**Hand-over after the visit to the regional forest-fire service**

They want a radio-controlled tracked brush mower with a front mowing head, a winch and a rear scraping blade. Crews now clear fire lines by hand on slopes where no tractor can stand. Their own workshop will build and maintain it, 40 a year.

What they need:

- Clear at least 1.15 m in one pass.
- Climb 40° and travel at 8 km/h or more on the flat.
- Mean ground pressure below 40 kPa with nothing loaded on the head.
- Lift 800 kg at the front. Gear on top of the head will press straight down with 3,300 N. The head must rise 0.75 m clear of the ground to pass walls and stumps.
- Winch pull of 10 kN forward, with 20 m of rope.
- Work 1.5 hours at full load between fills, in dust and chaff, in air up to 40 °C.
- Radio control from 100 m. A stop button on the machine, or a lost radio link, must stop everything and hold the machine on the slope.
- Any engine must meet EU Stage V.
- The head must come off in the field without spanners.

Limits:

- Their trailer beds take 3.5 m by 1.7 m, with the head on.
- Mass 2,010 kg: 1,460 kg for the carrier and 550 kg for the head.

Money: they have €60,000 for each machine, parts and labour together. There is no budget for tooling that only pays at higher numbers.

They'll accept standard industrial parts wherever a dealer can supply a spare within days. They asked us to be frank about anything that falls short, because crews will stand near this machine on steep ground.

## Design

**What the slope and the arm ask for**

I size on 2,230 kg, my present sum of the pieces, not on the 2,010 kg allowed.

- Climbing 40°: 2,230 × 9.81 × sin 40° = 14.1 kN, plus rolling drag.
- Lifting 800 kg at the drum's axis, 1.30 m from the arm's pivot: 10.2 kNm.
- Tilting the same load, 0.625 m from the tilt pivot: 4.9 kNm. The winch's 10 kN acts 0.345 m above that pivot and adds 3.5 kNm.

**1. Diesel and oil, not batteries**

The drum gets 120 Nm at 2,500 rpm, 31 kW. At an assumed 80% efficiency that takes 39 kW, so I choose a 44 kW Stage V diesel. A battery for 1.5 hours would hold 66 kWh and weigh about 440 kg at 0.15 kWh/kg.

Three 40 cc closed-circuit pumps serve the drum and the two tracks. A tandem gear pump serves the cylinders, the winch and the charge. A shaft to the head would have to follow 52° of lift and 45° of tilt; hoses do that simply. The drives together can ask for more than 44 kW, so the controller swings the pumps back when the engine droops.

**2. Tracks that carry and hold**

- Two 230 mm rubber belts lie flat over 1,368 mm. 21.9 kN on 0.63 m² is 35 kPa. Belts of 180 mm would give 44 kPa.
- A 400 cc motor drives each sprocket directly. On a pitch radius of 172 mm, 2 × 1,400 Nm gives 16.3 kN against the 14.1 kN of the slope. Spring-applied brakes close when pressure is lost. To hold 40° with the gear on, each needs 1.4 kNm, still to be checked against its rating.
- Of the five rollers a side, four sit on bogies that rock 10° each way.
- In reverse at 1,850 Nm, both runs pull the idler with 21.5 kN. The 50 mm tensioner, precharged to 120 bar, stands fast to 23.5 kN.

**3. A drum across the head**

A flat disc with the same swath would need a deck over 1.3 m long and put its weight far ahead of the tracks. A drum with a 360 mm tip circle stays short. Its 26 carbide-tipped teeth, 50 mm apart, clear 1,300 mm at 47 m/s.

The motor sits behind the drum and drives it through three belts at 1:1. In line with the drum, its 312 mm body would take the head past 1.7 m. The right bearing is clamped and the left floats 4 mm each way, for weld scatter and heat. The drum's ends overlap the bearing housings, which keeps wire off the seals. A chain curtain hangs behind the drum; how far stones still fly must be tested before crews stand near.

**4. Arms with their cylinders behind the pivot**

A cylinder in front of the pivot would work in the brush. I make each arm a bell crank and push its lower pin from behind.

- *Lift:* two 63 mm cylinders give 11.6 kNm in mid-range. At full height their lever shrinks to 95 mm, and the load alone needs 155 bar. Cylinders of 50 mm would fail there even at 200 bar: 7.5 kNm against 9.2.
- *Tilt:* two 60 mm cylinders give 7.8 kNm in mid-range, 9.8 at peak. Tipped fully forward they give 6.1, against the load's 5.0. Load and winch together need 8.4, so that case uses the peak. Raised arms leave too little lever for both, so winching is done with the head low; a switch at the arm's pivot must cut the winch when they're raised.
- *Hood:* about 24 kg at 0.1 m needs 24 Nm; its cylinder gives about 530.

The head hangs by two pegs in open saddles and is locked by four pins with linch pins.

**5. Winch and blade**

The winch stands on the quick mount, so it stays when the head comes off. 350 Nm on the first layer's 35 mm radius gives 10 kN.

One cylinder between the travel motors works the blade. A second would cost more and crowd the motors' hoses. With a single cylinder in the middle, a load on one corner twists the open plate, so a 60 × 8 tube ties the cylinder's ribs to both end brackets. With the edge on the ground, 596 mm below the pivot, 8 kNm holds about 13 kN.

**6. Stopping, wiring and heat**

Two relays in series feed every pump and valve coil. The stop button and the receiver's safety contacts open both. The pumps then centre, the brakes close and the engine stops. No wire crosses a moving joint, only hoses.

The radiator and the oil cooler are separate. Their fans run backward every ten minutes to blow out chaff.

**Making it, 40 a year**

Castings would need patterns that the budget excludes, so the structure is plate and tube.

- *Chassis, arms, head:* S355, mostly 6 to 20 mm, laser-cut, bent where needed and welded. Bush seats and pin holes are finished after welding, because heat moves them.
- *Cage:* S235 tube 34 × 3, hoops and spines bent on a 70 mm radius, ribs sawn and coped.
- *Covers:* DC01 sheet, 2 and 3 mm, mostly screwed to tabs.
- *Tanks:* 3 mm S235 shells, folded and welded.
- *Rollers, sprocket hubs, bearing housings:* turned C45. Joint, cylinder and lock pins are 42CrMo4.
- *Sprockets, blade edge, counter-knives, skid soles:* 450 HB wear steel.
- *Bought:* engine, pumps, motors, cylinders, valves, belts, bearings, coolers, winch, radio and electrics other than the controller. Dealers have yet to be asked for delivery times.

**Assembly and service**

1. Weld, bore and paint the frames.
2. Build each track frame, bolt it to the tub and lever the belt on.
3. Fit the rear cylinder, then lower the engine and pumps in as one pack.
4. Add tanks, valves, coolers, battery and most hoses.
5. Bolt on the cage, lay the looms, then fit the covers and doors.
6. Pin on arms, quick mount and blade.
7. Hang the finished head, fill, bleed and test.

The engine's oil and fuel filters and the battery isolator lie behind the right door, the controller behind the left. The oil tank has a bolted cleaning cover. A release valve lets the idler back with the belt on.

**Check against the brief**

- Swath 1.15 m: met, 1.30 m.
- Climb 40°: drive force met with no gear on the head, with 2.2 kN left for rolling drag; the gear takes 2.1 of that, so with it on the climb is missed until the motors are set or sized for more than 1,400 Nm; grip and engine oil supply to be tested. Nose-down, I expect it to lean onto its head from about 35°, so steep descents are made with the head lowered. The arm switch and a slope sensor must enforce this, from an angle to be worked out with the gear on.
- 8 km/h: met. 33 L/min into 200 cc gives 10.7 km/h before leakage.
- Ground pressure: met, 35 kPa.
- Lift 800 kg: met by the cylinders; the arm beam's wall under the tilt cylinders' lugs is to be tested. With the weight of the arms, quick mount and winch it takes about 170 bar at full height, or 180 with the head brought level, above the 160 bar working pressure but below the 200 bar peak. A head at its full 550 kg with the gear on top makes 886 kg and takes about 195 bar there, too near the peak: larger lift cylinders must be worked out, and that is to be tested. Whether 800 kg, up to 0.96 m ahead of the idlers, tips the machine is also to be worked out.
- Rise 0.75 m: met with the head left leaning back, about 0.9 m. Brought as near level as the tilt allows, it clears only about 0.65 m, so there it's missed. May it pass walls leaning back? If not, the lift and tilt linkages must be redrawn, as longer strokes alone would cost the lift lever that it can't spare.
- 3,300 N on the head: met; about 13 MPa in the top beam, which yields at 355.
- Winch: 20 m met. 10 kN is met only on the first layer and with the head low; a full drum pulls 6.6 kN, so there it's missed. 10 kN × 53 mm = 530 Nm calls for a stronger winch, whose bare drum would pull 15 kN. It needs a relief valve worked by the rope's own pull, as a plain pressure limit would weaken the full drum again.
- 1.5 hours: met. 24 L usable at 12 L/h is 2 hours, and on a 40° slope 21 L still give 1.7.
- 40 °C air, dust and chaff: to be tested in a heat run in brush.
- 100 m: the receiver is rated for 150 m; to be tested among trees.
- Stops: to be tested.
- Stage V: met by the engine bought.
- Head off without spanners: four pins and five hose couplers; to be tested.
- Trailer: met, 3.1 m parked and 1.54 m wide.
- Mass: missed, by about 11% in all; the split between carrier and head is still to be weighed. Some 220 kg must come out; which plates can be thinned has to be worked out.
- €60,000: not costed; quotes and workshop hours must be added up before release. Cut-and-welded plate, catalogue hydraulics and the single blade cylinder serve it.

Weak spots that stay open: the slim push bar yields at about 6 kN in its middle, well below the tracks' pull, so it needs a tube that bears at least their 16.3 kN. The sprockets are open to brush and need guards. Two 10 mm hoses run close to plate edges and need watching. These can't stay so: one rubbed through sprays hot oil, so both must be clamped clear.

**Tipping, hoses, pull and weight: still undrawn**

None of these changes is in the model that follows. The arm switch, slope sensor, hose clamps, push bar, sprocket guards, winch pull, climb and lift with the gear on, and excess mass hold up its release. So does the rise, unless the fire service accepts passing walls with the head leaning back.

design.py (build123d, millimetres) builds the pieces and their assembly, and ends with product, the parts list, where each made piece names the folder of its shop programs. Part 1 of 7:

FILE: design.py
"""Radio-controlled tracked carrier with forestry mulcher, winch and rear blade.

x runs to the machine's left, y to its rear and z up. A pair of numbers is (y, z) in the side view unless its line says otherwise.
"""

import math
from collections import namedtuple

from build123d import *


SIDES = LEFT, RIGHT = 1, -1
PITCH = {3: 0.5, 4: 0.7, 5: 0.8, 6: 1, 8: 1.25, 10: 1.5, 12: 1.75, 16: 2}  # ISO 261, coarse
CLEAR = {3: 3.4, 4: 4.5, 5: 5.5, 6: 7, 8: 9, 10: 11, 12: 13.5, 16: 17.5}  # ISO 273
BEND_R = {1: 2, 2: 3, 3: 4, 6: 14, 8: 18, 10: 24}  # inside radius for each thickness
SKIN, SHEET, LIGHT, PLATE, STOUT, HEAVY, SLAB, THICK = 2, 3, 6, 8, 10, 12, 15, 20  # stock thicknesses
PIN_PLAY, SEAT_GRIP, SLEEVE_GRIP, CLIP_PLAY, CLIP_END = 0.08, 0.01, 0.02, 0.8, 6
CLINCH_HOLE, WELD_NUT = 8.7, {10: (17, 8), 12: (19, 10)}  # M6 clinch nut; DIN 929
RAM_GROOVE, HOOD_GROOVE = (23.9, 1.3), (15.2, 1.1)  # DIN 471
PIVOT_SEAT, MOUNT_SEAT, BOGIE_SEAT, HOOD_SEAT = 44, 34, 28, 23  # of the wrapped bushes, ISO 3547
KEEPER_REACH = 48
SQUEEZED = 0.8  # of a flat rubber's thickness

# Rubber track 230 x 72 x 53 and its wheels
WIDTH, TRACK_W, TRACK_PITCH, TRACK_LINKS, SPROCKET_TEETH = 1004, 230, 72, 53, 15
TRACK_X = (WIDTH - TRACK_W) / 2
WHEEL_R, CARCASS, TREAD, HORN = 164, 28, 22, 24
AXLE_Z = WHEEL_R + CARCASS + TREAD
WHEELBASE = (TRACK_LINKS - SPROCKET_TEETH) * TRACK_PITCH / 2
SPROCKET = (704, AXLE_Z)
IDLER = (SPROCKET[0] - WHEELBASE, AXLE_Z)
SPROCKET_T, SPROCKET_PILOT, SPROCKET_PCD = 25, 182, 204
HUB_D, HUB_SEAT, HUB_FACE = 226, 33, 87  # seat and face from the track's middle
HUB_CAP_D, HUB_CAP_H, HUB_CAP_SPIGOT, HUB_CAP_GRIP = 98, 22, 12, 0.08
WHEEL_PILOT, WHEEL_PCD = 92, 140
TRAVEL_PILOT, TRAVEL_PCD, TRAVEL_FLANGE, TRAVEL_SCREWS, TRAVEL_BACK = 150, 206, 15, 10, 245  # travel motor
PILOT_PORTS = {"drain": 24, "brake": 44, "speed": 62}  # behind its axis
ROLLER_D, ROLLER_W, ROLLER_WAIST, HORN_ROOM, ROLLER_STEP = 110, 120, 58, 38, 204
ROLLERS = [(-305 + k * ROLLER_STEP, TREAD + CARCASS + ROLLER_D / 2) for k in range(5)]
BOGIE_RISE, BOGIE_SWING, HANGER_SLOT = 25, 10, 243
BOGIES = [(y + ROLLER_STEP / 2, z + BOGIE_RISE) for y, z in ROLLERS[0:4:2]]
Bearing = namedtuple("Bearing", "bore outside width")
ROLLER_BEARING, IDLER_BEARING, ROTOR_BEARING = Bearing(20, 47, 14), Bearing(30, 62, 16), Bearing(50, 90, 28)  # NJ 204, NJ 206, BS2-2210
IDLER_W, IDLER_HUB = 120, 90
SEAL_ROOM, SEAL_W, ROLLER_SLEEVE, IDLER_SLEEVE = 8, 7, 28, 40  # each bearing lies behind a seal that runs on a hardened sleeve
AXLE_SPIGOT, SLOT_PLAY, THICK_WASHER = 9.5, 0.3, (13, 30, 6)  # the axles stand in slots of their plates; DIN 7349

# Track frame
FRAME_HALF, FRAME_LOW, FRAME_TOP = 75, 78, 310
FRAME_NOSE = [(-700, 290), (-690, 205, 60), (-570, FRAME_LOW, 60)]
FRAME_IN, FRAME_OUT = TRACK_X - FRAME_HALF - STOUT, TRACK_X + FRAME_HALF + PLATE
AXLE_HALF = FRAME_HALF - HEAVY
YOKE_HALF, YOKE_H, YOKE_BACK, YOKE_PIN = AXLE_HALF - 1, 70, 194, (6, 50)
GUIDE_L, GUIDE_H = 160, 20
GUIDES = [(IDLER[0] + 94, AXLE_Z + s * ((YOKE_H + GUIDE_H) / 2 + 0.6)) for s in SIDES]
BOGIE_STOPS = [(y, z + 40.2 + GUIDE_H / 2) for y, z in BOGIES]
TENSIONER_BOLTS = [(y, z) for y in (-178, -100) for z in (206, 258)]
TENSION_TRAVEL = 30  # each way from where a new track is taut: back to fit it, forward to take up its wear
TENSION_HOSE = (10, 250)
TENSIONER_Y, TENSIONER_Z, RELEASE_AT = (-195, -83), (192, 274), (0, -139)  # its block, and x, y of the release valve, which stands through the guard's top between the track's horns
FRAME_SHIMS, SHIM_T = 2, 1  # tensioner and tie are narrower than the welded frame, and as many shims go in at each side as fill the gap
SHIM_FACE = FRAME_HALF - FRAME_SHIMS * SHIM_T
FRAME_TIE = (-497, 100)
FRAME_BOLTS = [(370, z) for z in (213, 241)]
ANCHORS = [(-404, 230), (469, 230)]
ANCHOR_REACH = 22
PADS, PAD_SIZE, PAD_T = [(-380, 210), (300, 210)], (180, 100), 40
PAD_HOLES = [(y, z) for y in (-60, 60) for z in (-25, 25)]
MOTOR_PAD_D, MOTOR_PAD_TONGUE = 250, (440, 108)  # the tongue's front end and height
MOTOR_PAD_BOLTS = [(552, AXLE_Z + s * 29) for s in SIDES] + [(SPROCKET[0] + s * 60, AXLE_Z + 83) for s in SIDES]
PAD_BOLTS = [(y + dy, z + dz) for y, z in PADS for dy, dz in PAD_HOLES] + MOTOR_PAD_BOLTS

# Chassis
TUB_OUT = FRAME_IN - PAD_T
TUB_IN = TUB_OUT - PLATE
NOSE_Y, TUB_BACK, TAIL_Y = -907, 822, 1030
BELLY_Z, DECK_Z, WAIST_Z = 120, 505, 710
DECK_TOP, DECK_IN = DECK_Z + LIGHT, TUB_IN - 8
CHEEK_IN, FLANK_IN, FLANGE_IN = 394, 482, 425
CHEEK_OUT, FLANK_OUT = CHEEK_IN + STOUT, FLANK_IN + PLATE
POCKET_Y, BULKHEAD_Y, BULKHEAD_TOP, BULKHEAD_OPENING = 215, 510, 430, (60, 100, 25)
LOOM_X, LOOM_Y, LOOM_Z = DECK_IN - 4, (-600, TUB_BACK - 16), 640  # the rail that the loom is tied to
CHEEK_WINDOW, CHEEK_OPENING, HOSE_X = (-215, 655), (68, 58, 22), 140
SUMP_DRAIN, FLOOR_RIB_H = 200, 48

# Lift arm and quick mount
ARM_PIVOT, CRANK_PIN, LIFT_BASE, TILT_PIVOT = (-320, 640), (-316, 515), (140, 586), (-975, 520)
ARM_IN, ARM_GAP, ARM_SLOPE, ARM_HUB = CHEEK_OUT + 2, 50, 14, 55
ARM_W = ARM_GAP + 2 * HEAVY
ARM_X, ARM_OUT = ARM_IN + ARM_W / 2, ARM_IN + ARM_W
ARM_TOP = Rot(-ARM_SLOPE, 0, 0) * Pos(0, 0, ARM_HUB)  # the upper edge, from the pivot
ARM_TIP = -722
Hollow = namedtuple("Hollow", "w h wall")
BEAM, BEAM_SIZE = (-688, 168), Hollow(60, 100, 8)  # from the pivot
LUG_REACH = 45
TILT_X = 300
TILT_BASE = (ARM_PIVOT[0] + BEAM[0] - BEAM_SIZE.w / 2 - LUG_REACH, ARM_PIVOT[1] + BEAM[1] + 5)
MOUNT_TUBE, MOUNT_TUBE_SIZE = (-1185, 474), Hollow(80, 80, 6)
TILT_PIN = (MOUNT_TUBE[0] + MOUNT_TUBE_SIZE.w / 2 + LUG_REACH, MOUNT_TUBE[1])
LOCK_PINS = [(-1110, 615), (-1110, 556)]
LOCK_D, LOCK_PLAY, LOCK_TIP, LINCH_D = 25, 0.4, 30, 6
PEG, PEG_D, MOUNT_FRONT = (-1175, 615), 30, -1237  # the head hangs by its pegs in the saddles and leans on the plates' front edges, which lines up the lock holes
MOUNT_LAND, MOUNT_BEVEL, HITCH_STOP, HITCH_STOP_Z = 12, 35, (30, 40), 488  # the bevels lead the head in from 9 mm aside
ARM_BOLTS = [(-995, 660), (-995, 705), (-1008, 785), (-1008, 845)]
HITCH_X = ARM_X + THICK / 2 + 1
LIFT_RANGE, TILT_RANGE, HOOD_RANGE, BLADE_RANGE = (-15, 37), (-30, 15), (0, 60), (-24, 15)  # the ends of the cylinders' strokes are the stops
MANIFOLD_AT = 610  # along the arm's upper edge
TOOL_COUPLERS = [(0, 250), (0, 185), (0, 122)]  # x, z on the manifold plate
DRAIN_SIZE = 0.8  # of a pressure coupler
CLAMP_H, ARM_CLAMPS, BEAM_CLAMPS = 24, (350, 90), (-300, 20)  # the tilt hoses' height, and their clamps behind the manifold and across the beam
SERVICE_COUPLERS = [(x, z) for z in (125, 70) for x in (-18, 18)]
# The way that each keeper plate points from its pin, in degrees from +y
PIVOT_KEEP, CRANK_KEEP, BASE_KEEP, TILT_KEEP, BLADE_KEEP, BOGIE_KEEP, HOOD_KEEP = -10, 125, -70, 90, -15, 0, 232

Ram = namedtuple("Ram", "bore rod tube pin eye width closed stroke")
LIFT_RAM = Ram(63, 35, 75, 30, 60, 48, 428, 107)
TILT_RAM = Ram(60, 30, 70, 25, 50, 30, 305, 92)
BLADE_RAM = Ram(50, 25, 60, 25, 50, 30, 332, 179)
HOOD_RAM = Ram(32, 20, 40, 16, 34, 20, 371, 90)

# Rear blade
BLADE_PIVOT = (654, 596)
BLADE_BASE, BLADE_PIN = (BULKHEAD_Y + LUG_REACH, 330), (1000, 365)
BLADE_LINE, BLADE_R, BLADE_HALF = [(1050, 470), (1080, 265), (1236, 142)], 300, 496
BLADE_OUT, BLADE_ROOM = BLADE_HALF + HEAVY, 9  # fully down, the edge is 80 mm in the ground and the blade this far from the tread
BLADE_TUBE_D, BLADE_TUBE_WALL, BLADE_TUBE_DROP = 60, 8, 4  # a torsion tube lies against the blade's back, its axis this far below the upper edge
BLADE_BOLTS = [(880, 505), (938, 491), (926, 548)]
EDGE_BOLTS, EDGE_BACK, EDGE_TIP, EDGE_W, EDGE_LAND, EDGE_BEVEL = (-460, -230, 0, 230, 460), 30, 35, 90, 4, 45

# Cage and covers
TUBE_D, TUBE_WALL, TUBE_BEND, COPE_TRIM = 34, 3, 70, 7
TUBE_R = TUBE_D / 2
SPINE_X, ROOF_Z, RAIL_X, RAIL_Z, WING_X = 175, 1145, 450, 1068, 370
BONNET_SLOPE, RIDGE_Y, CAGE_FRONT, CAGE_BACK, RAIL_BACK = 11, 30, -880, 950, 930
SHOULDER_Y, WING_Y = -125, -235
POSTS_Y, RIBS_Y = (205, 912), (65, 545, 890)
FOOT_Z, FOOT_BOLT_Z = WAIST_Z + LIGHT, 666
FOOT_BOLTS = [(y + dy, FOOT_BOLT_Z) for y in POSTS_Y for dy in (-16, 16)]
SILL_BOLTS = [(x, CAGE_FRONT + 24) for x in (-300, -90, 90, 300)]  # x, y
TAB_HOLE, INSET = 32, TUBE_R + 2  # from a tube's axis to a cover's screw and to its edge
WING_RIB = -335  # down the slope from the ridge
FRAME_LOW_Z, FRAME_TOP_Z = FOOT_Z + 2, RAIL_Z - INSET
DOOR_Y, DOOR_Z, DOOR_X = (232, 868), (720, 1022), RAIL_X + 7
HINGE_D, HINGES_Z = 12, (775, 965)
LATCH, FILLER, CORNER_HOLE = (427, 790), (105, 950), (-110, 1006)
DOOR_BUFFERS = [(244, 775), (244, 1005)]
PANEL_SCREWS = [(-102, 738), (-102, 997), (140, 738), (140, 865)]
DIAMOND, DIAMOND_STEP = (38, 56), (58, 84)
STACK = (-300, 195)  # x, y of the air intake
TAILPIPE_WINDOW, COOLANT_CAP = ((0, 1063), 66, 84, 32), (-338, 985)  # x, z in the gable, and x, y in its shelf
LAMP_AT = (-25, -110)  # from the middle of the wing cover
BEACON_AT = (15, 122)  # from the middle of the rear shoulder cover
STOP_AT = (-245, 1048)  # on the gable

# Mulching head, from the rotor's axis
ROTOR = (-1600, 395)
HEAD_HALF = 660
HEAD_OUT = HEAD_HALF + HEAVY
CUT_W, TEETH, TIP_R = 1300, 26, 180
TOOTH_STEP = 6 * 360 / TEETH  # each half of the drum is balanced by itself
DRUM_D, DRUM_WALL, STUB_PLUG, STUB_BEVEL = 168, 16, 40, 8
BEARING_FLOAT = 4  # each way at the left bearing: 3 for the welded frame's width and 1 for a warm drum
DRUM_GAP, LABYRINTH = BEARING_FLOAT + 2, 20  # each end of the drum runs over its housing's nose, which keeps wire and grit from the seal
DRUM_HALF, HOUSING_NOSE = HEAD_HALF - DRUM_GAP, HEAVY + DRUM_GAP + LABYRINTH
STUB_FACE = DRUM_HALF - LABYRINTH - DRUM_GAP
TOOTH_W, TOOTH_T, TOOTH_SEAT, TOOTH_BOLT_R, HOLDER_T, HOLDER_BACK = 50, 30, 112, 134, 40, 48
SHELL_R = 205
SHELL_FLAT = SHELL_R * math.tan(math.radians(22.5))  # three sides of an octagon
SHELL_OUT = SHELL_R + STOUT
TOP_BEAM, TOP_BEAM_SIZE = (55, SHELL_OUT + 50), Hollow(100, 100, 8)
BACK_BEAM, BACK_BEAM_SIZE = (SHELL_OUT + 40, -10), Hollow(80, 80, 8)
KNIFE_BOLTS = (-580, -330, -110, 110, 330, 580)
KNIVES = [Rot(-45, 0, 0) * Pos(0, 0, SHELL_R), Rot(-90, 0, 0) * Pos(0, -46, SHELL_R)]
HOUSING_PILOT, HOUSING_D, HOUSING_PCD, HOUSING_SCREWS, HOUSING_FLANGE, HOUSING_H = 132, 240, 212, 8, 18, 34
CAP_D, CAP_PCD, CAP_T = 188, 160, 8
BEARING_AT = -3  # from the side plate's outer face
DRUM_SEAL, DRUM_SLEEVE_L, DRUM_SLEEVE_GRIP = Bearing(70, 85, 8), 25, 0.04  # DIN 3760, on a hardened sleeve that is shrunk on
DRUM_SEAL_AT = 2 - HOUSING_NOSE
Key = namedtuple("Key", "w h length in_shaft in_hub")  # DIN 6885-1
STUB_SEAL_D, PULLEY_BORE, KEY = 60, 45, Key(14, 9, 50, 5.5, 3.8)
STUB_SLOT = STUB_SEAL_D + 4
ROTOR_MOTOR = (265, 190)
MOTOR_SHAFT, MOTOR_KEY, MOTOR_PILOT, MOTOR_BOLTS, MOTOR_FLANGE, BELT_TAKE_UP = 30, Key(8, 7, 50, 4, 3.3), 120, 170, 13, 50  # the motor slides 25 in to fit the belts and 25 out
MOTOR_FLANGE_W, JACK_GAP, JACK_H = 90, 33, 10  # two screws jack the flange along its slots
BELT_SLOPE = math.degrees(math.atan2(ROTOR_MOTOR[1], ROTOR_MOTOR[0]))
PULLEY_PITCH_D, PULLEY_W, PULLEY_X, GROOVES = 190, 63, HEAD_OUT + 52, (12.5, 31.5, 50.5)  # ISO 4183 section SPB
BELT_W, BELT_H, BELT_OVER, BELT_FLANK = 16.3, 13, 3.5, 17
BELT_GUARD_H = 136
BELT_GUARD = [(-158, -21), (-75, 130), (20, 160), (240, 320), (372, 320), (418, 160), (95, -132), (-56, -132)]
GUARD_POSTS = [(-137, -20), (132, 95), (355, 300)]
RELIEF_X, RELIEF_H = -405, 150
SKID_LINE = [(-163, -36), (-40, -171), (190, -192), (305, -118), (318, -50)]
SKID_W, SKID_R = 56, 100
SKID_BOLTS = [(150, -152), (216, -126), (276, -72)]
SKID_SETTINGS = (0, 22, 44)  # lowered by these, the skids keep the teeth 6, 28 or 50 above the ground; the lower two are for soft or stony ground
CHAIN_ROD, CHAINS, CHAIN_STEP = (243, -72), 33, 39
CHAIN_LUGS, CHAIN_LUG_H, CHAIN_LUG_BOLT = [(k - 2.5) * 5 * CHAIN_STEP for k in range(6)], 44, 15  # a lug after every fifth chain; its bolt from the back beam's middle
BUMPER_LINE = [(-175, 60), (-45, 160), (110, 140), (225, 15), (200, -70)]
HOOD_HINGE, HOOD_PIN, HOOD_BASE, HOOD_RAM_X = (-62, 240), (-60, 330), (298, 430), -610
HOOD_LINE = [(-11.5, 16.4), (-66, 94), (-146, 78)]  # from the hinge
HOOD_HALF, HOOD_BOSS = HEAD_HALF - 1, 50
LIP_BOLTS = (-560, -280, 0, 280, 560)
UPRIGHT_BOLT, STRUT_FOOT, STRUT_BOLTS = (38, 240), (80, 285), [(-18, 432), (-38, 462)]
PUSH_BAR, PUSH_BAR_SIZE = (-145, 632), Hollow(40, 40, 4)
PUSH_BOLTS = [(y, z) for y in (-168, -78) for z in (600, 664)]
HATCH_X, HATCH_BOLTS = 290, (-63, -21, 21, 63)

# Winch
WINCH = (-80, -1270, 865)
WINCH_BASE = 75  # drum axis above the shelf
WINCH_BOLTS = [(x, y) for x in (-95, 95) for y in (-42, 42)]
WINCH_FRONT, WINCH_END, FAIRLEAD_BOLTS = -105, 215, (-88, 88)
WINCH_STANDS, WINCH_PCD, WINCH_SCREWS = (-140, 140), 144, 8
WINCH_COVER = [(-80, -66), (-88, 40), (-55, 107), (30, 100), (90, 35), (90, -66)]
WINCH_BARREL_D, WINCH_FLANGE_D, WINCH_BARREL_L = 64, 132, 144  # the bare drum; its flanges stand over 1.5 rope diameters above the full coil
ROPE_D, ROPE_TURNS = 6, (23, 23, 23, 6)  # the turns in each layer with all 20 m wound in
ROPE_PITCH, ROPE_RADII = WINCH_BARREL_L / ROPE_TURNS[0], [WINCH_BARREL_D / 2 + (k + 0.5) * ROPE_D for k in range(len(ROPE_TURNS))]
ROPE_RISE, ROPE_WINDOW = 23, (124, 46, 5)  # the rope leaves under the drum and rises through a window to the fairlead's lower roller; width, height and corner radius
ROPE_LEAD = Pos(*WINCH) * Rot(-ROPE_RISE, 0, 0) * Pos((ROPE_TURNS[-1] - 0.5) * ROPE_PITCH - WINCH_BARREL_L / 2, 0, -ROPE_RADII[-1])
HOOK_DROP = 30
HOOK = Pos(*WINCH) * Pos(0, -195, -HOOK_DROP)

# Power pack and what else the covers hide
CRANK_Z, FLYWHEEL_Y = 400, -130
SAE5_PILOT, SAE5_PCD, SAE5_D, PUMP_PLATE_T, PUMP_SPIGOT, PILOT_PLAY = 314.3, 333.4, 356, 20, 5, 0.15  # SAE J617 No. 5
SAEB_PILOT, SAEB_BOLTS = 101.6, 146  # SAE J744 B
PUMP_L, PUMP_FLANGE, PUMP_SEAT = 175, 16, 101.7
PUMPS_Y = [FLYWHEEL_Y - PUMP_PLATE_T - k * PUMP_L for k in range(4)]
MOUNT_X, ENGINE_MOUNT_H = 205, 50
CRADLE_FOOT, ENGINE_FOOT = (-115, -45), (470, -70)  # from the flywheel housing; the front mounts stand under the pumps' cradle and carry three fifths of the pack
PUMP_PAD = (58, -42, 138)  # the support boss on each side of a pump
CRADLE_X, CRADLE_BACK = PUMP_PAD[0] + THICK_WASHER[2], -PUMP_PLATE_T - HEAVY
CRADLE_BOLTS = [(y - FLYWHEEL_Y - PUMP_PAD[2], PUMP_PAD[1]) for y in PUMPS_Y[1:3]]
SILENCER = (100, 540, 510)  # its outlet, from the flywheel housing
AIR_CLEANER = (-125, STACK[1], 1000)
TANK_X, TANK_W, TANK_L, TANK_H = 325, 120, 570, 485
TANK_BOLTS = [(x, s * (TANK_L / 2 + 20)) for s in SIDES for x in (-35, 35)]
FUEL_PORTS, OIL_PORTS, SUCTION_PORT = [(0, 38), (-70, 38)], [(225, 125)], (0, 85)  # both tanks are drawn from the middle, which stays covered on a slope; the oil returns 290 under its level
TANK_TOP_PORTS = (-150, 0)  # sender and breather
HAND_HOLE, TANK_COVER_D, TANK_COVER_PCD, BAFFLE_Y = 104, 150, 127, 90  # the oil tank's cleaning cover carries the suction elbow and its strainer
SUCTION_D, INTAKE_D, COOLANT_D, INTERCOOLER_D = 38, 50, 30, 16  # the bores of the push-on hoses, and so their spigots
SUCTION_HOSE, INTAKE_HOSE, COOLANT_HOSE, INTERCOOLER_HOSE, RETURN_HOSE = 49, 58, 38, 23, 26  # outside; the return hose is DN19
VALVE_Y, VALVE_SECTIONS = -765, (-125, -75, -25, 25, 75)
VALVE_BOLTS = [(x, y) for x in (-168, 168) for y in (-30, 30)]
TRAY_BOLTS = [(285, VALVE_Y + dy) for dy in (-40, 40)]
COOLER_Y, COOLER_Z, COOLER_T, COOLER_FANS = -560, 790, 60, (-145, 145)
COOLER_BOLTS = [(x, y) for x in (-289, 289) for y in (-120, 120)]
BRIDGE_BOLTS = [(COOLER_Y + dy, 680) for dy in (-130, 130)]
RADIATOR_Y, RADIATOR_Z, RADIATOR_T, RADIATOR_FANS, RADIATOR_BOLTS = 975, 857, 80, (-150, 150), (-395, 395)
RADIATOR_W, RADIATOR_H, CORE_W, PLENUM = 730, 284, 630, 40  # the fans blow into a plenum that covers the whole core
BUFFER_D, BUFFER_H, RADIATOR_STAY_Z = 50, 30, 962  # it stands on two rubber buffers, and two more hold its top to the rear posts
GRILLE, GRILLE_STEP, GRILLE_BAR = (12, 5), 52, 4
PILOT_VALVE, PILOT_BOLTS, PILOT_T = (161, 360), [(-12, -24), (50, 24)], 45  # x, z behind the bulkhead
TOOL_HOSE, TRAVEL_HOSE, DRAIN_HOSE = 28, 22, 14  # outside; the first two are compact spiral hose for 350 bar, DN19 and DN12
SPIRAL_BEND = {TOOL_HOSE: 150, TRAVEL_HOSE: 101}  # as laid, to the axis; they bear 120 and 90 on the inside
BRACKET_SIZE, BRACKET_STAGGER, TRAVEL_CLAMPS_Y = (134, 64), 16, (20, 430)
SIDE_CLAMPS = {LEFT: [(0, 470), (430, 470)], RIGHT: [(-160, 450), (430, 450)]}
FAN_BOLTS = [(x, y) for x in (-125, 125) for y in (-125, 125)]
BAY_BOLTS = [(333, y) for y in (478, 798)]  # x, y on the deck
BATTERY_SIZE = (175, 278, 190)
PANEL_X, PANEL_Y, PANEL_TOP, PANEL_FLANGE = 293, (402, 875), RAIL_Z - LIGHT, 42  # outer face of the electrics panel, a tray with four folded edges
PANEL_STAYS = [(PANEL_X + 24, y) for y in (476, 780)]  # x, y where two stays from the cage hold its top
CONTROLLER, CONTROLLER_SIZE, CONTROLLER_WALL, CONTROLLER_FLOOR, LID_T, GASKET_T = (566, 889), (258, 228, 48), 16, 12, 5, 1
LID_CORD, LID_GROOVE, LID_GROOVE_OUT = 2.5, (3, 2), 4  # the lid lies on the metal and squeezes an O-ring by a fifth; the groove's middle from the pocket
LID_SCREWS = [(x, s * y) for s in SIDES for x, y in ((-124, 36), (-124, 109), (-41, 109), (41, 109), (124, 109), (124, 36))]
CONTROLLER_BOLTS = [(x, y) for x in (-139, 139) for y in (-80, 80)]
BOARD_SIZE, BOARD_AT, BOARD_POST = (210, 120, 1.6), 32, 7
BOARD_HOLES = [(x, -54) for x in (-63, -21, 21, 63)] + [(x, 54) for x in (-63, 63)]
GLANDS, GLAND_Z = (-84, -42, 0, 42, 84), 27
PUMP_COILS = [f"{pump}_{way}" for pump in ("ROTOR", "LEFT", "RIGHT") for way in "AB"]
VALVE_COILS = [f"{valve}_{way}" for valve in ("HOOD", "WINCH", "TILT", "LIFT", "BLADE") for way in "AB"] + ["FLOAT", "BRAKE", "SPEED"]
BUS = ["BUS_12V", "GND", "CAN_H", "CAN_L"]
PINOUT = {"J1": ["+12V", "GND", "CAN_H", "CAN_L"], "J2": PUMP_COILS + ["COILS"] * 4, "J3": VALVE_COILS + ["COILS"] * 3, "J4": BUS[:2] * 2 + BUS, "J5": ["STOP_FEED", "STOP_A", "STOP_FEED", "STOP_B", "FUEL", "GND", "OIL", "GND", "OIL_HEAT", "GND"]}
DISPLAY, RECEIVER, FUSE_BOX, HORN_AT = (790, 945), (660, 590), (790, 810), (228, VALVE_Y)
EARTH_STUDS = [(-190, BULKHEAD_Y - THICK / 2, BULKHEAD_TOP), (268, 760, DECK_TOP)]


# Features that many pieces share. Those that return nothing work in the builder that is open.


def rounded(points, radii, closed):
    """A wire through points, with an arc at each corner that has a radius."""
    points, corners = [Vector(p) for p in points], []
    for k, (p, r) in enumerate(zip(points, radii)):
        if not r or not closed and k in (0, len(points) - 1):
            corners.append([p])
            continue
        a, b = (points[k - 1] - p).normalized(), (points[(k + 1) % len(points)] - p).normalized()
        half = math.radians(a.get_angle(b)) / 2
        corners.append([p + a * (r / math.tan(half)), p + (a + b).normalized() * (r / math.sin(half) - r), p + b * (r / math.tan(half))])
    edges = []
    for k, corner in enumerate(corners):
        if len(corner) == 3:
            edges.append(Edge.make_three_point_arc(*corner))
        if closed or k + 1 < len(corners):
            edges.append(Edge.make_line(corner[-1], corners[(k + 1) % len(corners)][0]))
    return Wire(edges)


def outline(points, radius=0, mode=Mode.ADD):
    """A closed outline; a third number gives that corner a radius of its own."""
    add(Face(rounded([p[:2] for p in points], [p[2] if len(p) > 2 else radius for p in points], True)), mode=mode)


def folded(line, t, radius=None, mode=Mode.ADD):
    """The section of a bent sheet that lies to the left of a line."""
    radius, points = radius or BEND_R[t], [Vector(p) for p in line]
    ways = [(b - a).normalized() for a, b in zip(points, points[1:])]
    near, far = [], []
    for p, before, after in zip(points, ways[:1] + ways, ways + ways[-1:]):
        q = p + Vector(0, 0, 1).cross(before + after) * (t / (1 + before.dot(after)))
        turn = before.cross(after).Z
        radii = (0, 0) if abs(turn) < 1e-9 else (radius + t, radius) if turn > 0 else (radius, radius + t)
        near.append((p.X, p.Y, radii[0]))
        far.append((q.X, q.Y, radii[1]))
    outline(near + far[::-1], mode=mode)


def half_section(steps):
    """The section of a turned piece from (diameter, z); a third number chamfers that corner."""
    points, corners = [Vector(s[0] / 2, s[1]) for s in steps], []
    for k, (p, step) in enumerate(zip(points, steps)):
        corners += [p + (q - p).normalized() * step[2] for q in (points[k - 1], points[(k + 1) % len(points)])] if len(step) > 2 else [p]
    outline([(p.X, p.Y) for p in corners])


def holes(d, spots):
    with Locations(*spots):
        Circle(d / 2, mode=Mode.SUBTRACT)


def window(spot, w, h, radius):
    with Locations(spot):
        RectangleRounded(w, h, radius, mode=Mode.SUBTRACT)


def open_slot(spot, width, degrees):
    """A slot from a round end out through the edge."""
    SlotCenterPoint(polar(spot, 40, degrees), spot, width, mode=Mode.SUBTRACT)


def diamonds(first, columns, rows, keep=lambda u, v: True, size=DIAMOND, step=DIAMOND_STEP):
    """Staggered rows of diamond vents."""
    spots = [(first[0] + (c + r % 2 / 2) * step[0], first[1] + r * step[1] / 2) for r in range(rows) for c in range(columns - r % 2)]
    w, h = size[0] / 2, size[1] / 2
    return [Face(Wire.make_polygon([(u + w, v), (u, v + h), (u - w, v), (u, v - h)])) for u, v in spots if keep(u, v)]


def block(xs, ys, zs, radius=0, mode=Mode.ADD):
    """A box between limits, with its four longest edges rounded."""
    low, size = [min(v) for v in (xs, ys, zs)], [abs(v[1] - v[0]) for v in (xs, ys, zs)]
    box = Solid.make_box(*size, Plane(origin=tuple(low)))
    add(box.fillet(radius, box.edges().filter_by((Axis.X, Axis.Y, Axis.Z)[size.index(max(size))])) if radius else box, mode=mode)


def barrel(d, start, end, mode=Mode.ADD):
    run = Vector(end) - Vector(start)
    add(Solid.make_cylinder(d / 2, run.length, Plane(origin=start, z_dir=run)), mode=mode)


def bore(d, start, end):
    barrel(d, start, end, Mode.SUBTRACT)


def prism(flats, start, end, sides=6, mode=Mode.ADD):
    run = Vector(end) - Vector(start)
    face = Face(Wire.make_polygon(bolt_circle(flats / math.cos(math.pi / sides), sides)))
    add(Solid.extrude(Plane(origin=start, z_dir=run) * face, run), mode=mode)


def pipe(points, d, wall, radius):
    """A bent tube, or a rod if wall is 0."""
    path = rounded(points, [radius] * len(points), False)
    start = Plane(origin=points[0], z_dir=Vector(points[1]) - Vector(points[0]))
    add(Solid.sweep(Face(Wire.make_circle(d / 2, start), [Wire.make_circle(d / 2 - wall, start)] if wall else []), path))


def tapped(d, depth, mouths, way=(0, 0, -1)):
    """Blind tapped holes; the tap drill goes three pitches further."""
    for mouth in map(Vector, mouths):
        bore(d, mouth, mouth + Vector(way) * depth)
        bore(round(d - PITCH[d], 1), mouth, mouth + Vector(way) * (depth + 3 * PITCH[d]))


def polar(centre, distance, degrees):
    return centre[0] + distance * math.cos(math.radians(degrees)), centre[1] + distance * math.sin(math.radians(degrees))


def between(a, b, share=0.5):
    return tuple(u + (v - u) * share for u, v in zip(a, b))


def bolt_circle(d, count, start=0, centre=(0, 0)):
    return [polar(centre, d / 2, start + 360 * k / count) for k in range(count)]


def seen_from(origin, *spots):
    return [(s[0] - origin[0], s[1] - origin[1], *s[2:]) for s in spots]


def keeper_hole(pin, degrees):
    holes(10, [polar(pin, KEEPER_REACH, degrees)])


def other_hand(part):
    with BuildPart() as twin:
        add(part.mirror(Plane.YZ))
    return twin.part


def sleeve(inside, outside, length, edge=0):
    """A ring or bush that stands on z = 0."""
    with BuildPart() as ring:
        with BuildSketch():
            Circle(outside / 2)
            Circle(inside / 2, mode=Mode.SUBTRACT)
        extrude(amount=length)
        if edge:
            chamfer(ring.edges().filter_by(GeomType.CIRCLE), edge)
    return ring.part


def box_tube(w, h, wall, length):
    """A hollow section along x, centred."""
    with BuildPart() as tube:
        with BuildSketch(Plane.YZ.offset(-length / 2)):
            RectangleRounded(w, h, 2 * wall)
            RectangleRounded(w - 2 * wall, h - 2 * wall, wall, mode=Mode.SUBTRACT)
        extrude(amount=length)
    return tube.part


def keeper_pin(d, length):
    """A ground pin below z = 0, tapped for its keeper plate."""
    with BuildPart() as pin:
        with BuildSketch(Plane.XZ):
            half_section([(0, 0), (d - PIN_PLAY, 0, 1), (d - PIN_PLAY, -length, 2), (0, -length)])
        revolve(axis=Axis.Z)
        tapped(10, 16, [(0, 0, 0)])
    return pin.part


def fork_width(ram, lug):
    return ram.width + 1 + 2 * lug


def clevis_pin(d, grip, groove, groove_w):
    """A headed pin below z = 0 with a DIN 471 groove."""
    shank, clip, head = d - PIN_PLAY, -grip - CLIP_PLAY, [(d + 7, 5, 1), (d + 7, 0)]
    with BuildPart() as pin:
        with BuildSketch(Plane.XZ):
            half_section([(0, head[0][1]), *head, (shank, 0), (shank, clip), (groove, clip), (groove, clip - groove_w), (shank, clip - groove_w), (shank, clip - CLIP_END, 1), (0, clip - CLIP_END)])
        revolve(axis=Axis.Z)
    return pin.part


# Running gear


def track_station(run):
    """The place so far along the track from behind the sprocket, over the top; its y points outward."""
    half_turn = SPROCKET_TEETH * TRACK_PITCH / 2
    angle = shift = 0
    for length, turn, move in ((half_turn / 2, 90, 0), (WHEELBASE, 0, -WHEELBASE), (half_turn, 180, 0), (WHEELBASE, 0, WHEELBASE), (half_turn / 2, 90, 0)):
        share = min(max(run / length, 0), 1)
        angle, shift, run = angle + turn * share, shift + move * share, run - length
    return Pos(0, shift, 0) * Rot(angle, 0, 0)


def make_track():
    root, tip = WHEEL_R + CARCASS - 4, WHEEL_R - HORN
    with BuildPart() as link:
        with BuildSketch(Plane.YZ.offset(22)):  # tread bar
            outline([(root, -19), (AXLE_Z, -11), (AXLE_Z, 11), (root, 19)])
        extrude(amount=TRACK_W / 2 - 22)
        with BuildSketch(Plane.YZ.offset(16)):  # guide horn of the forged core
            outline([(WHEEL_R + 3, -13), (tip, -6), (tip, 6), (WHEEL_R + 3, 13)])
        extrude(amount=19)
        mirror(about=Plane.YZ)
    tooth_hole = Solid.make_box(30, CARCASS + 8, 42, Plane(origin=(-15, WHEEL_R - 4, -21)))
    with BuildPart() as track:
        with BuildSketch(Plane.YZ.offset(-TRACK_W / 2)):
            with Locations((-WHEELBASE / 2, 0)):
                SlotCenterToCenter(WHEELBASE, 2 * (WHEEL_R + CARCASS))
                SlotCenterToCenter(WHEELBASE, 2 * WHEEL_R, mode=Mode.SUBTRACT)
        extrude(amount=TRACK_W)
        add([track_station((k + 0.5) * TRACK_PITCH) * solid for k in range(TRACK_LINKS) for solid in link.solids()])
        add([track_station(k * TRACK_PITCH) * tooth_hole for k in range(TRACK_LINKS)], mode=Mode.SUBTRACT)
    return track.part


def roller_notches():
    for y, z in ROLLERS:
        outline([(y - 42, FRAME_LOW - 1), (y - 20, z + 36, 14), (y + 20, z + 36, 14), (y + 42, FRAME_LOW - 1)], mode=Mode.SUBTRACT)


def make_track_plate():
    with BuildPart() as plate:
        with BuildSketch(Plane.YZ):
            outline([(FRAME_NOSE[0][0], FRAME_TOP), *FRAME_NOSE, (SPROCKET[0] + 60, FRAME_LOW + 12, 80), (SPROCKET[0] + 150, AXLE_Z, 110), (SPROCKET[0] + 55, 345, 80), (620, 335, 60), (570, FRAME_TOP)])
            roller_notches()
            holes(TRAVEL_PILOT + 0.4, [SPROCKET])
            holes(10, bolt_circle(TRAVEL_PCD, TRAVEL_SCREWS, 0, SPROCKET))
            holes(25, BOGIES)
            for pivot in BOGIES:
                keeper_hole(pivot, BOGIE_KEEP)
            holes(CLEAR[10], TENSIONER_BOLTS)
            holes(CLEAR[12], [FRAME_TIE])
            holes(32, [TENSION_HOSE])
        extrude(amount=STOUT)
    return plate.part


def make_track_guard_left():
    back, face = 570, FRAME_HALF + PLATE
    with BuildPart() as guard:
        with BuildSketch(Plane.XZ.offset(-back)):
            folded([(face, FRAME_LOW), (face, FRAME_TOP), (-FRAME_HALF, FRAME_TOP)], PLATE)
        extrude(amount=back - FRAME_NOSE[0][0])
        with BuildSketch(Plane.YZ.offset(-face)):
            outline([(FRAME_NOSE[0][0], FRAME_TOP), (FRAME_NOSE[0][0], 270), *FRAME_NOSE[1:], (back, FRAME_LOW), (528, 275), (528, FRAME_TOP)])
            roller_notches()
        extrude(amount=2 * face, mode=Mode.INTERSECT)
        with BuildSketch(Plane.XY.offset(FRAME_TOP)):  # the idler rises through the top
            with Locations((-20, IDLER[0])):
                RectangleRounded(152, 350, 10)
        extrude(amount=-PLATE, mode=Mode.SUBTRACT)
        for d, spots in ((25, BOGIES), (CLEAR[10], TENSIONER_BOLTS), (CLEAR[12], [FRAME_TIE]), (10, FRAME_BOLTS)):
            for spot in spots:
                bore(d, (FRAME_HALF, *spot), (face, *spot))
        bore(20, (*RELEASE_AT, FRAME_TOP), (*RELEASE_AT, FRAME_TOP - PLATE))
    return guard.part


def make_track_guard_right():
    return other_hand(make_track_guard_left())


def make_frame_pad():
    with BuildPart() as pad:
        with BuildSketch(Plane.YZ):
            Rectangle(*PAD_SIZE)
            holes(16, PAD_HOLES)
        extrude(amount=PAD_T)
    return pad.part


def make_motor_pad():
    """Backs the track plate round the travel motor, from the boxed part of the frame on, and is bolted to the tub."""
    front, half = MOTOR_PAD_TONGUE[0], MOTOR_PAD_TONGUE[1] / 2
    with BuildPart() as pad:
        with BuildSketch(Plane.YZ):
            with Locations(SPROCKET):
                Circle(MOTOR_PAD_D / 2)
            outline([(front, AXLE_Z - half, 10), (565, AXLE_Z - half, 60), polar(SPROCKET, MOTOR_PAD_D / 2 - 5, 225), polar(SPROCKET, MOTOR_PAD_D / 2 - 5, 135), (565, AXLE_Z + half, 60), (front, AXLE_Z + half, 10)])
            holes(TRAVEL_PILOT + 6, [SPROCKET])
            holes(CLEAR[10], bolt_circle(TRAVEL_PCD, TRAVEL_SCREWS, 0, SPROCKET))
            holes(16, MOTOR_PAD_BOLTS)
        extrude(amount=PAD_T)
    return pad.part


def make_guide_bar():
    with BuildPart() as bar:
        with BuildSketch(Plane.YZ):
            Rectangle(GUIDE_L, GUIDE_H)
        extrude(amount=HEAVY)
    return bar.part


def make_roller_hanger():
    with BuildPart() as hanger:
        with BuildSketch(Plane.YZ):
            outline([(-24, -24, 16), (24, -24, 16), (24, 15), (4, 62), (-60, 62), (-60, 20)], 6)
            open_slot((0, 0), ROLLER_BEARING.bore + SLOT_PLAY, HANGER_SLOT)
        extrude(amount=HEAVY)
    return hanger.part


def make_anchor_eye():
    with BuildPart() as eye:
        with BuildSketch(Plane.YZ.offset(-THICK / 2)):
            outline([(-45, 0), (45, 0), (16, ANCHOR_REACH + 27, 16), (-16, ANCHOR_REACH + 27, 16)])
            holes(20, [(0, ANCHOR_REACH)])
        extrude(amount=THICK)
    return eye.part


def make_shackle():
    with BuildPart() as bow:
        pipe([(0, -23, -12), (0, -23, -88), (0, 23, -88), (0, 23, -12)], 16, 0, 22)
        for s in SIDES:
            barrel(38, (0, s * 14, 0), (0, s * 32, 0))
        bore(19, (0, -32, 0), (0, 32, 0))
    return bow.part


def make_shackle_pin():
    with BuildPart() as pin:
        barrel(19, (0, 0, -66), (0, 0, 0))
        barrel(28, (0, 0, 0), (0, 0, 6))
        block((-4, 4), (-11, 11), (6, 22), 3)
    return pin.part


def make_frame_tie():
    with BuildPart() as tie:
        Cylinder(12, 2 * SHIM_FACE)
        for s in SIDES:
            tapped(12, 24, [(0, 0, s * SHIM_FACE)], (0, 0, -s))
    return tie.part


def make_roller():
    end = ROLLER_W / 2
    seat = end - SEAL_ROOM - ROLLER_BEARING.width
    half = [(40, seat), (ROLLER_BEARING.outside - SEAT_GRIP, seat), (ROLLER_BEARING.outside - SEAT_GRIP, end, 1), (ROLLER_D, end, 3), (ROLLER_D, HORN_ROOM), (ROLLER_WAIST, HORN_ROOM)]
    with BuildPart() as roller:
        with BuildSketch(Plane.XZ):
            half_section(half + [(d, -z, *edge) for d, z, *edge in half[::-1]])
        revolve(axis=Axis.Z)
    return roller.part


def dead_axle(bearing, wheel_w, half, collar):
    shoulder = wheel_w / 2 - SEAL_ROOM - bearing.width
    steps = [(0, half), (bearing.bore, half, 1), (bearing.bore, shoulder), (collar, shoulder)]
    with BuildPart() as axle:
        with BuildSketch(Plane.XZ):
            half_section(steps + [(d, -z, *edge) for d, z, *edge in steps[::-1]])
        revolve(axis=Axis.Z)
    return axle.part


def make_roller_axle():
    end = AXLE_HALF + AXLE_SPIGOT
    with BuildPart() as axle:
        add(dead_axle(ROLLER_BEARING, ROLLER_W, end, 26))
        for s in SIDES:
            tapped(12, 24, [(0, 0, s * end)], (0, 0, -s))
    return axle.part


def make_idler_axle():
    with BuildPart() as axle:
        add(dead_axle(IDLER_BEARING, IDLER_W, YOKE_HALF + HEAVY, 37))
        for s in SIDES:
            bore(YOKE_PIN[0], *[(0, e * YOKE_H / 2, s * (YOKE_HALF + HEAVY / 2)) for e in SIDES])
    return axle.part


def make_bogie_plate():
    reach = ROLLER_STEP / 2
    half = [(reach + 22, -BOGIE_RISE - 20, 18), (reach + 22, -2, 18), (70, 8, 6), (70, 30, 10)]
    with BuildPart() as plate:
        with BuildSketch(Plane.YZ):
            outline(half + [(-y, z, r) for y, z, r in half[::-1]])
            holes(40.3, [(0, 0)])
            for s in SIDES:
                open_slot((s * reach, -BOGIE_RISE), ROLLER_BEARING.bore + SLOT_PLAY, 270)
        extrude(amount=STOUT)
    return plate.part


def make_bogie_boss():
    end = FRAME_HALF - 0.5
    half = [(BOGIE_SEAT, end, 0.5), (40, end, 0.5), (40, AXLE_HALF), (46, AXLE_HALF)]
    with BuildPart() as boss:
        with BuildSketch(Plane.XZ):
            half_section(half + [(d, -z, *edge) for d, z, *edge in half[::-1]])
        revolve(axis=Axis.Z)
    return boss.part


def make_bogie_pin():
    return keeper_pin(25, FRAME_OUT - FRAME_IN)

def make_idler_hub():
    end = IDLER_W / 2
    seat = end - SEAL_ROOM - IDLER_BEARING.width
    half = [(54, seat), (IDLER_BEARING.outside - SEAT_GRIP, seat), (IDLER_BEARING.outside - SEAT_GRIP, end, 1), (IDLER_HUB, end, 1)]
    with BuildPart() as hub:
        with BuildSketch(Plane.XZ):
            half_section(half + [(d, -z, *edge) for d, z, *edge in half[::-1]])
        revolve(axis=Axis.Z)
    return hub.part


def make_idler_disc():
    with BuildPart() as disc:
        with BuildSketch(Plane.XY.offset(-SLAB / 2)):
            Circle(WHEEL_R)
            holes(IDLER_HUB + 0.4, [(0, 0)])
            holes(70, bolt_circle(206, 6))
        extrude(amount=SLAB)
    return disc.part


def make_yoke_plate():
    with BuildPart() as plate:
        with BuildSketch():
            outline([(-22, -YOKE_H / 2, 12), (YOKE_BACK, -YOKE_H / 2, 3), (YOKE_BACK, YOKE_H / 2, 3), (-22, YOKE_H / 2, 12)])
            open_slot((0, 0), IDLER_BEARING.bore + SLOT_PLAY, 180)  # the track presses the axle into its end
        extrude(amount=-HEAVY)
        bore(YOKE_PIN[0], *[(0, e * YOKE_H / 2, -HEAVY / 2) for e in SIDES])
    return plate.part


def make_yoke_bridge():
    with BuildPart() as bridge:
        with BuildSketch(Plane.XZ):
            Rectangle(2 * YOKE_HALF, YOKE_H - 10)
            holes(16, [(0, 0)])
        extrude(amount=THICK)
    return bridge.part


def make_tensioner():
    nose = IDLER[0] + YOKE_BACK + 50
    with BuildPart() as body:
        barrel(68, (0, nose, AXLE_Z), (0, -190, AXLE_Z))
        block((-SHIM_FACE, SHIM_FACE), TENSIONER_Y, TENSIONER_Z)
        bore(40.1, (0, nose, AXLE_Z), (0, nose + 40, AXLE_Z))
        bore(50, (0, nose + 40, AXLE_Z), (0, nose + 80 + 2 * TENSION_TRAVEL, AXLE_Z))
        prism(19, (0, TENSIONER_Y[1], TENSION_HOSE[1]), (0, -63, TENSION_HOSE[1]))
        bore(14, (*RELEASE_AT, TENSIONER_Z[1]), (*RELEASE_AT, TENSIONER_Z[1] - 16))
        for s in SIDES:
            for spot in TENSIONER_BOLTS:
                bore(10, (s * SHIM_FACE, *spot), (s * (SHIM_FACE - 22), *spot))
    return body.part


def make_tensioner_shim():
    with BuildPart() as shim:
        with BuildSketch(Plane.YZ):
            with Locations((sum(TENSIONER_Y) / 2, sum(TENSIONER_Z) / 2)):
                RectangleRounded(TENSIONER_Y[1] - TENSIONER_Y[0], TENSIONER_Z[1] - TENSIONER_Z[0], 4)
            holes(CLEAR[12], TENSIONER_BOLTS)
        extrude(amount=SHIM_T)
    return shim.part


def make_release_valve():
    """Opened by a spanner under the track's top run, it lets the oil back past the check valve, so that the idler can be pushed in."""
    neck = FRAME_TOP - TENSIONER_Z[1] + 3
    with BuildPart() as valve:
        barrel(14, (0, 0, -14), (0, 0, 0))
        barrel(17, (0, 0, 0), (0, 0, neck))
        prism(17, (0, 0, neck), (0, 0, neck + 7))
        prism(10, (0, 0, neck + 7), (0, 0, neck + 14))
    return valve.part


def make_tensioner_ram():
    with BuildPart() as ram:
        barrel(16, (0, 2 - THICK, 0), (0, 0, 0))
        barrel(40, (0, 0, 0), (0, 90 + TENSION_TRAVEL, 0))
        barrel(49.9, (0, 90 + TENSION_TRAVEL, 0), (0, 130 + TENSION_TRAVEL, 0))
    return ram.part


TRAVEL_PORTS = [(TRACK_X - 266, SPROCKET[0] - 60, AXLE_Z + s * 22) for s in SIDES]


def make_travel_motor():
    flange = TRAVEL_FLANGE - FRAME_HALF
    with BuildPart() as motor:
        with BuildSketch(Plane.XZ):  # brake, distributor, flange, cam ring, bearing support
            half_section([(0, -TRAVEL_BACK), (TRAVEL_PILOT - 6, -TRAVEL_BACK, 6), (TRAVEL_PILOT - 6, -95), (TRAVEL_PILOT - 0.1, -92), (TRAVEL_PILOT - 0.1, -FRAME_HALF), (232, -FRAME_HALF), (232, flange, 2), (170, flange), (170, -18, 4), (130, -18), (124, 16), (70.1, 16), (70.1, -60), (0, -60)])
        revolve(axis=Axis.Z)
        for spot in bolt_circle(TRAVEL_PCD, TRAVEL_SCREWS):
            bore(CLEAR[10], (*spot, -FRAME_HALF), (*spot, flange))
        for x, y, z in TRAVEL_PORTS:
            block((-14, 14), (z - AXLE_Z - 16, z - AXLE_Z + 16), (x - TRACK_X - 16, -240))  # elbow
            prism(27, (0, z - AXLE_Z, x - TRACK_X), (y - SPROCKET[0], z - AXLE_Z, x - TRACK_X))
        for x in PILOT_PORTS.values():  # cross fittings; the unused branches are capped
            block((x - 7, x + 7), (-7, 7), (-TRAVEL_BACK - 30, -TRAVEL_BACK))
            barrel(12, (x, -20, -TRAVEL_BACK - 16), (x, 20, -TRAVEL_BACK - 16))
    return motor.part


def make_travel_shaft():
    with BuildPart() as shaft:
        with BuildSketch(Plane.XZ):
            half_section([(0, -59.8), (70, -59.8), (70, 16.2), (166, 16.2, 2), (166, HUB_SEAT), (WHEEL_PILOT - 0.05, HUB_SEAT), (WHEEL_PILOT - 0.05, HUB_SEAT + 12, 2), (0, HUB_SEAT + 12)])
        revolve(axis=Axis.Z)
        for spot in bolt_circle(WHEEL_PCD, 5):
            bore(16, (*spot, 16), (*spot, HUB_SEAT))
    return shaft.part


def make_sprocket():
    with BuildSketch() as tooth:
        outline([(WHEEL_R - 4, -19.5), (WHEEL_R + 22, -8.5, 4), (WHEEL_R + 22, 8.5, 4), (WHEEL_R - 4, 19.5)])
    with BuildPart() as sprocket:
        with BuildSketch(Plane.XY.offset(-SPROCKET_T / 2)):
            Circle(WHEEL_R)
            with PolarLocations(0, SPROCKET_TEETH):
                add(tooth.sketch)
            holes(SPROCKET_PILOT + 0.4, [(0, 0)])
            holes(CLEAR[10], bolt_circle(SPROCKET_PCD, 10, 18))
        extrude(amount=SPROCKET_T)
    return sprocket.part


def make_sprocket_hub():
    seat = SPROCKET_T / 2
    with BuildPart() as hub:
        with BuildSketch(Plane.XZ):
            half_section([(WHEEL_PILOT, HUB_FACE, 1), (HUB_D, HUB_FACE, 4), (HUB_D, seat, 1), (SPROCKET_PILOT, seat), (SPROCKET_PILOT, seat - 6, 1), (172, seat - 6, 1), (172, HUB_SEAT), (WHEEL_PILOT, HUB_SEAT, 1)])
        revolve(axis=Axis.Z)
        for spot in bolt_circle(WHEEL_PCD, 5):
            bore(CLEAR[16], (*spot, HUB_SEAT), (*spot, HUB_FACE))
        tapped(10, 20, [(*spot, seat) for spot in bolt_circle(SPROCKET_PCD, 10, 18)], (0, 0, 1))
    return hub.part


def make_hub_cap():
    """Pressed into the hub's bore, between the five wheel screws."""
    spigot, hollow = WHEEL_PILOT + HUB_CAP_GRIP, WHEEL_PILOT - 10
    with BuildPart() as cap:
        with BuildSketch(Plane.XZ):
            half_section([(0, HUB_CAP_H), (HUB_CAP_D, HUB_CAP_H, 4), (HUB_CAP_D, 0), (spigot, 0), (spigot, -HUB_CAP_SPIGOT, 1), (hollow, -HUB_CAP_SPIGOT), (hollow, HUB_CAP_H - 6), (0, HUB_CAP_H - 6)])
        revolve(axis=Axis.Z)
    return cap.part


# Chassis


def make_tub_side():
    with BuildPart() as side:
        with BuildSketch(Plane.YZ):
            outline([(NOSE_Y, DECK_Z), (NOSE_Y, 392, 20), (-700, BELLY_Z - 6, 20), (770, BELLY_Z - 6, 20), (TUB_BACK, 166, 20), (TUB_BACK, DECK_Z)])
            holes(TRAVEL_PILOT + 6, [SPROCKET])
            holes(CLEAR[16], PAD_BOLTS)
            holes(32, [TENSION_HOSE])
        extrude(amount=PLATE)
    return side.part


def make_belly():
    with BuildPart() as belly:
        with BuildSketch(Plane.YZ.offset(-TUB_IN)):
            folded([(NOSE_Y, DECK_Z), (NOSE_Y, 400), (-698, BELLY_Z), (752, BELLY_Z), (TUB_BACK, 190), (TUB_BACK, DECK_Z)], LIGHT)
        extrude(amount=2 * TUB_IN)
        with BuildSketch(Plane.XZ.offset(-TUB_BACK)):  # the blade cylinder reaches through
            with Locations((0, 335)):
                RectangleRounded(90, 240, 20)
        extrude(amount=LIGHT, mode=Mode.SUBTRACT)
        bore(70, (0, SUMP_DRAIN, BELLY_Z), (0, SUMP_DRAIN, BELLY_Z + LIGHT))  # for the sump's plug, and for water
    return belly.part


def make_floor_rib():
    """Ties the two track frames together across the tub."""
    low, top = BELLY_Z + LIGHT, PADS[0][1] + PAD_SIZE[1] / 2
    half = [(TUB_IN - 12, low), (TUB_IN, low + 12), (TUB_IN, top), (TUB_IN - 25, top, 10), (TUB_IN - 65, low + FLOOR_RIB_H, 25)]
    with BuildPart() as rib:
        with BuildSketch(Plane.XZ.offset(-THICK / 2)):
            outline(half + [(-x, *rest) for x, *rest in half[::-1]])
        extrude(amount=THICK)
    return rib.part


def make_bulkhead():
    low = BELLY_Z + LIGHT
    with BuildPart() as wall:
        with BuildSketch(Plane.XZ):
            outline([(15 - TUB_IN, low), (TUB_IN - 15, low), (TUB_IN, low + 15), (TUB_IN, BULKHEAD_TOP), (-TUB_IN, BULKHEAD_TOP), (-TUB_IN, low + 15)])
            for s in SIDES:
                window((s * HOSE_X, AXLE_Z), *BULKHEAD_OPENING)
            holes(8, [(PILOT_VALVE[0] + x, PILOT_VALVE[1] + z) for x, z in PILOT_BOLTS])
        extrude(amount=THICK)
    return wall.part


def make_engine_shelf():
    with BuildPart() as shelf:
        with BuildSketch():
            reach = TUB_IN - MOUNT_X
            outline([(reach, -60), (reach, 60), (-42, 42, 20), (-42, -42, 20)])
            holes(12, [(0, 0)])
        extrude(amount=-SLAB)
    return shelf.part


def make_deck():
    with BuildPart() as deck:
        with BuildSketch():
            outline([(DECK_IN, NOSE_Y), (CHEEK_OUT, NOSE_Y), (CHEEK_OUT, POCKET_Y, 3), (FLANK_IN, POCKET_Y), (FLANK_IN, TUB_BACK), (DECK_IN, TUB_BACK)])
            with Locations(*[(DECK_IN, y) for y in LOOM_Y]):
                RectangleRounded(26, 24, 6)
            holes(CLEAR[10], [(TANK_X + x, FILLER[0] + y) for x, y in TANK_BOLTS] + TRAY_BOLTS + BAY_BOLTS)
            holes(60, [(TANK_X, FILLER[0])])  # the tank's drain plug is reached from below
        extrude(amount=LIGHT)
    return deck.part


def make_cheek():
    with BuildPart() as cheek:
        with BuildSketch(Plane.YZ):
            outline([(NOSE_Y, DECK_TOP), (POCKET_Y, DECK_TOP), (POCKET_Y, WAIST_Z, 10), (NOSE_Y, WAIST_Z, 20)])
            holes(40, [ARM_PIVOT])
            holes(LIFT_RAM.pin, [LIFT_BASE])
            window(CHEEK_WINDOW, *CHEEK_OPENING)
            holes(8, BRIDGE_BOLTS)
        extrude(amount=STOUT)
    return cheek.part


def make_pocket_wall():
    with BuildPart() as wall:
        with BuildSketch(Plane.XZ):
            Rectangle(FLANK_IN - CHEEK_IN, 130, align=(Align.CENTER, Align.MIN))
        extrude(amount=-STOUT)
    return wall.part


def make_flank_left():
    front, step = ARM_PIVOT[0] - 56, ARM_PIVOT[0] + 75
    with BuildPart() as flank:
        with BuildSketch(Plane.XZ.offset(-TAIL_Y)):
            folded([(FLANK_OUT, DECK_Z - 5), (FLANK_OUT, WAIST_Z), (FLANGE_IN, WAIST_Z)], PLATE)
        extrude(amount=TAIL_Y - front)
        with BuildSketch(Plane.YZ):
            outline([(front, 594, 30), (165, DECK_Z - 5), (TUB_BACK, DECK_Z - 5), (TAIL_Y, 635), (TAIL_Y, WAIST_Z), (step, WAIST_Z), (step, 678, 4), (front, 678, 30)])
        extrude(amount=FLANK_OUT, mode=Mode.INTERSECT)
        for d, spots in ((44, [ARM_PIVOT]), (34, [LIFT_BASE]), (70.4, [BLADE_PIVOT]), (CLEAR[12], FOOT_BOLTS)):
            for spot in spots:
                bore(d, (FLANK_IN, *spot), (FLANK_OUT, *spot))
    return flank.part


def make_flank_right():
    return other_hand(make_flank_left())


def make_ear():
    with BuildPart() as ear:
        with BuildSketch(Plane.YZ):
            outline([(-378, 590, 40), (176, 516, 12), (176, 614, 20), (-150, 686, 60), (-378, 684, 40)])
            outline([(-228, 608), (86, 568), (86, 594), (-145, 650), (-228, 644)], 8, Mode.SUBTRACT)
            holes(40, [ARM_PIVOT])
            holes(LIFT_RAM.pin, [LIFT_BASE])
            keeper_hole(ARM_PIVOT, PIVOT_KEEP)
            keeper_hole(LIFT_BASE, BASE_KEEP)
        extrude(amount=HEAVY)
    return ear.part
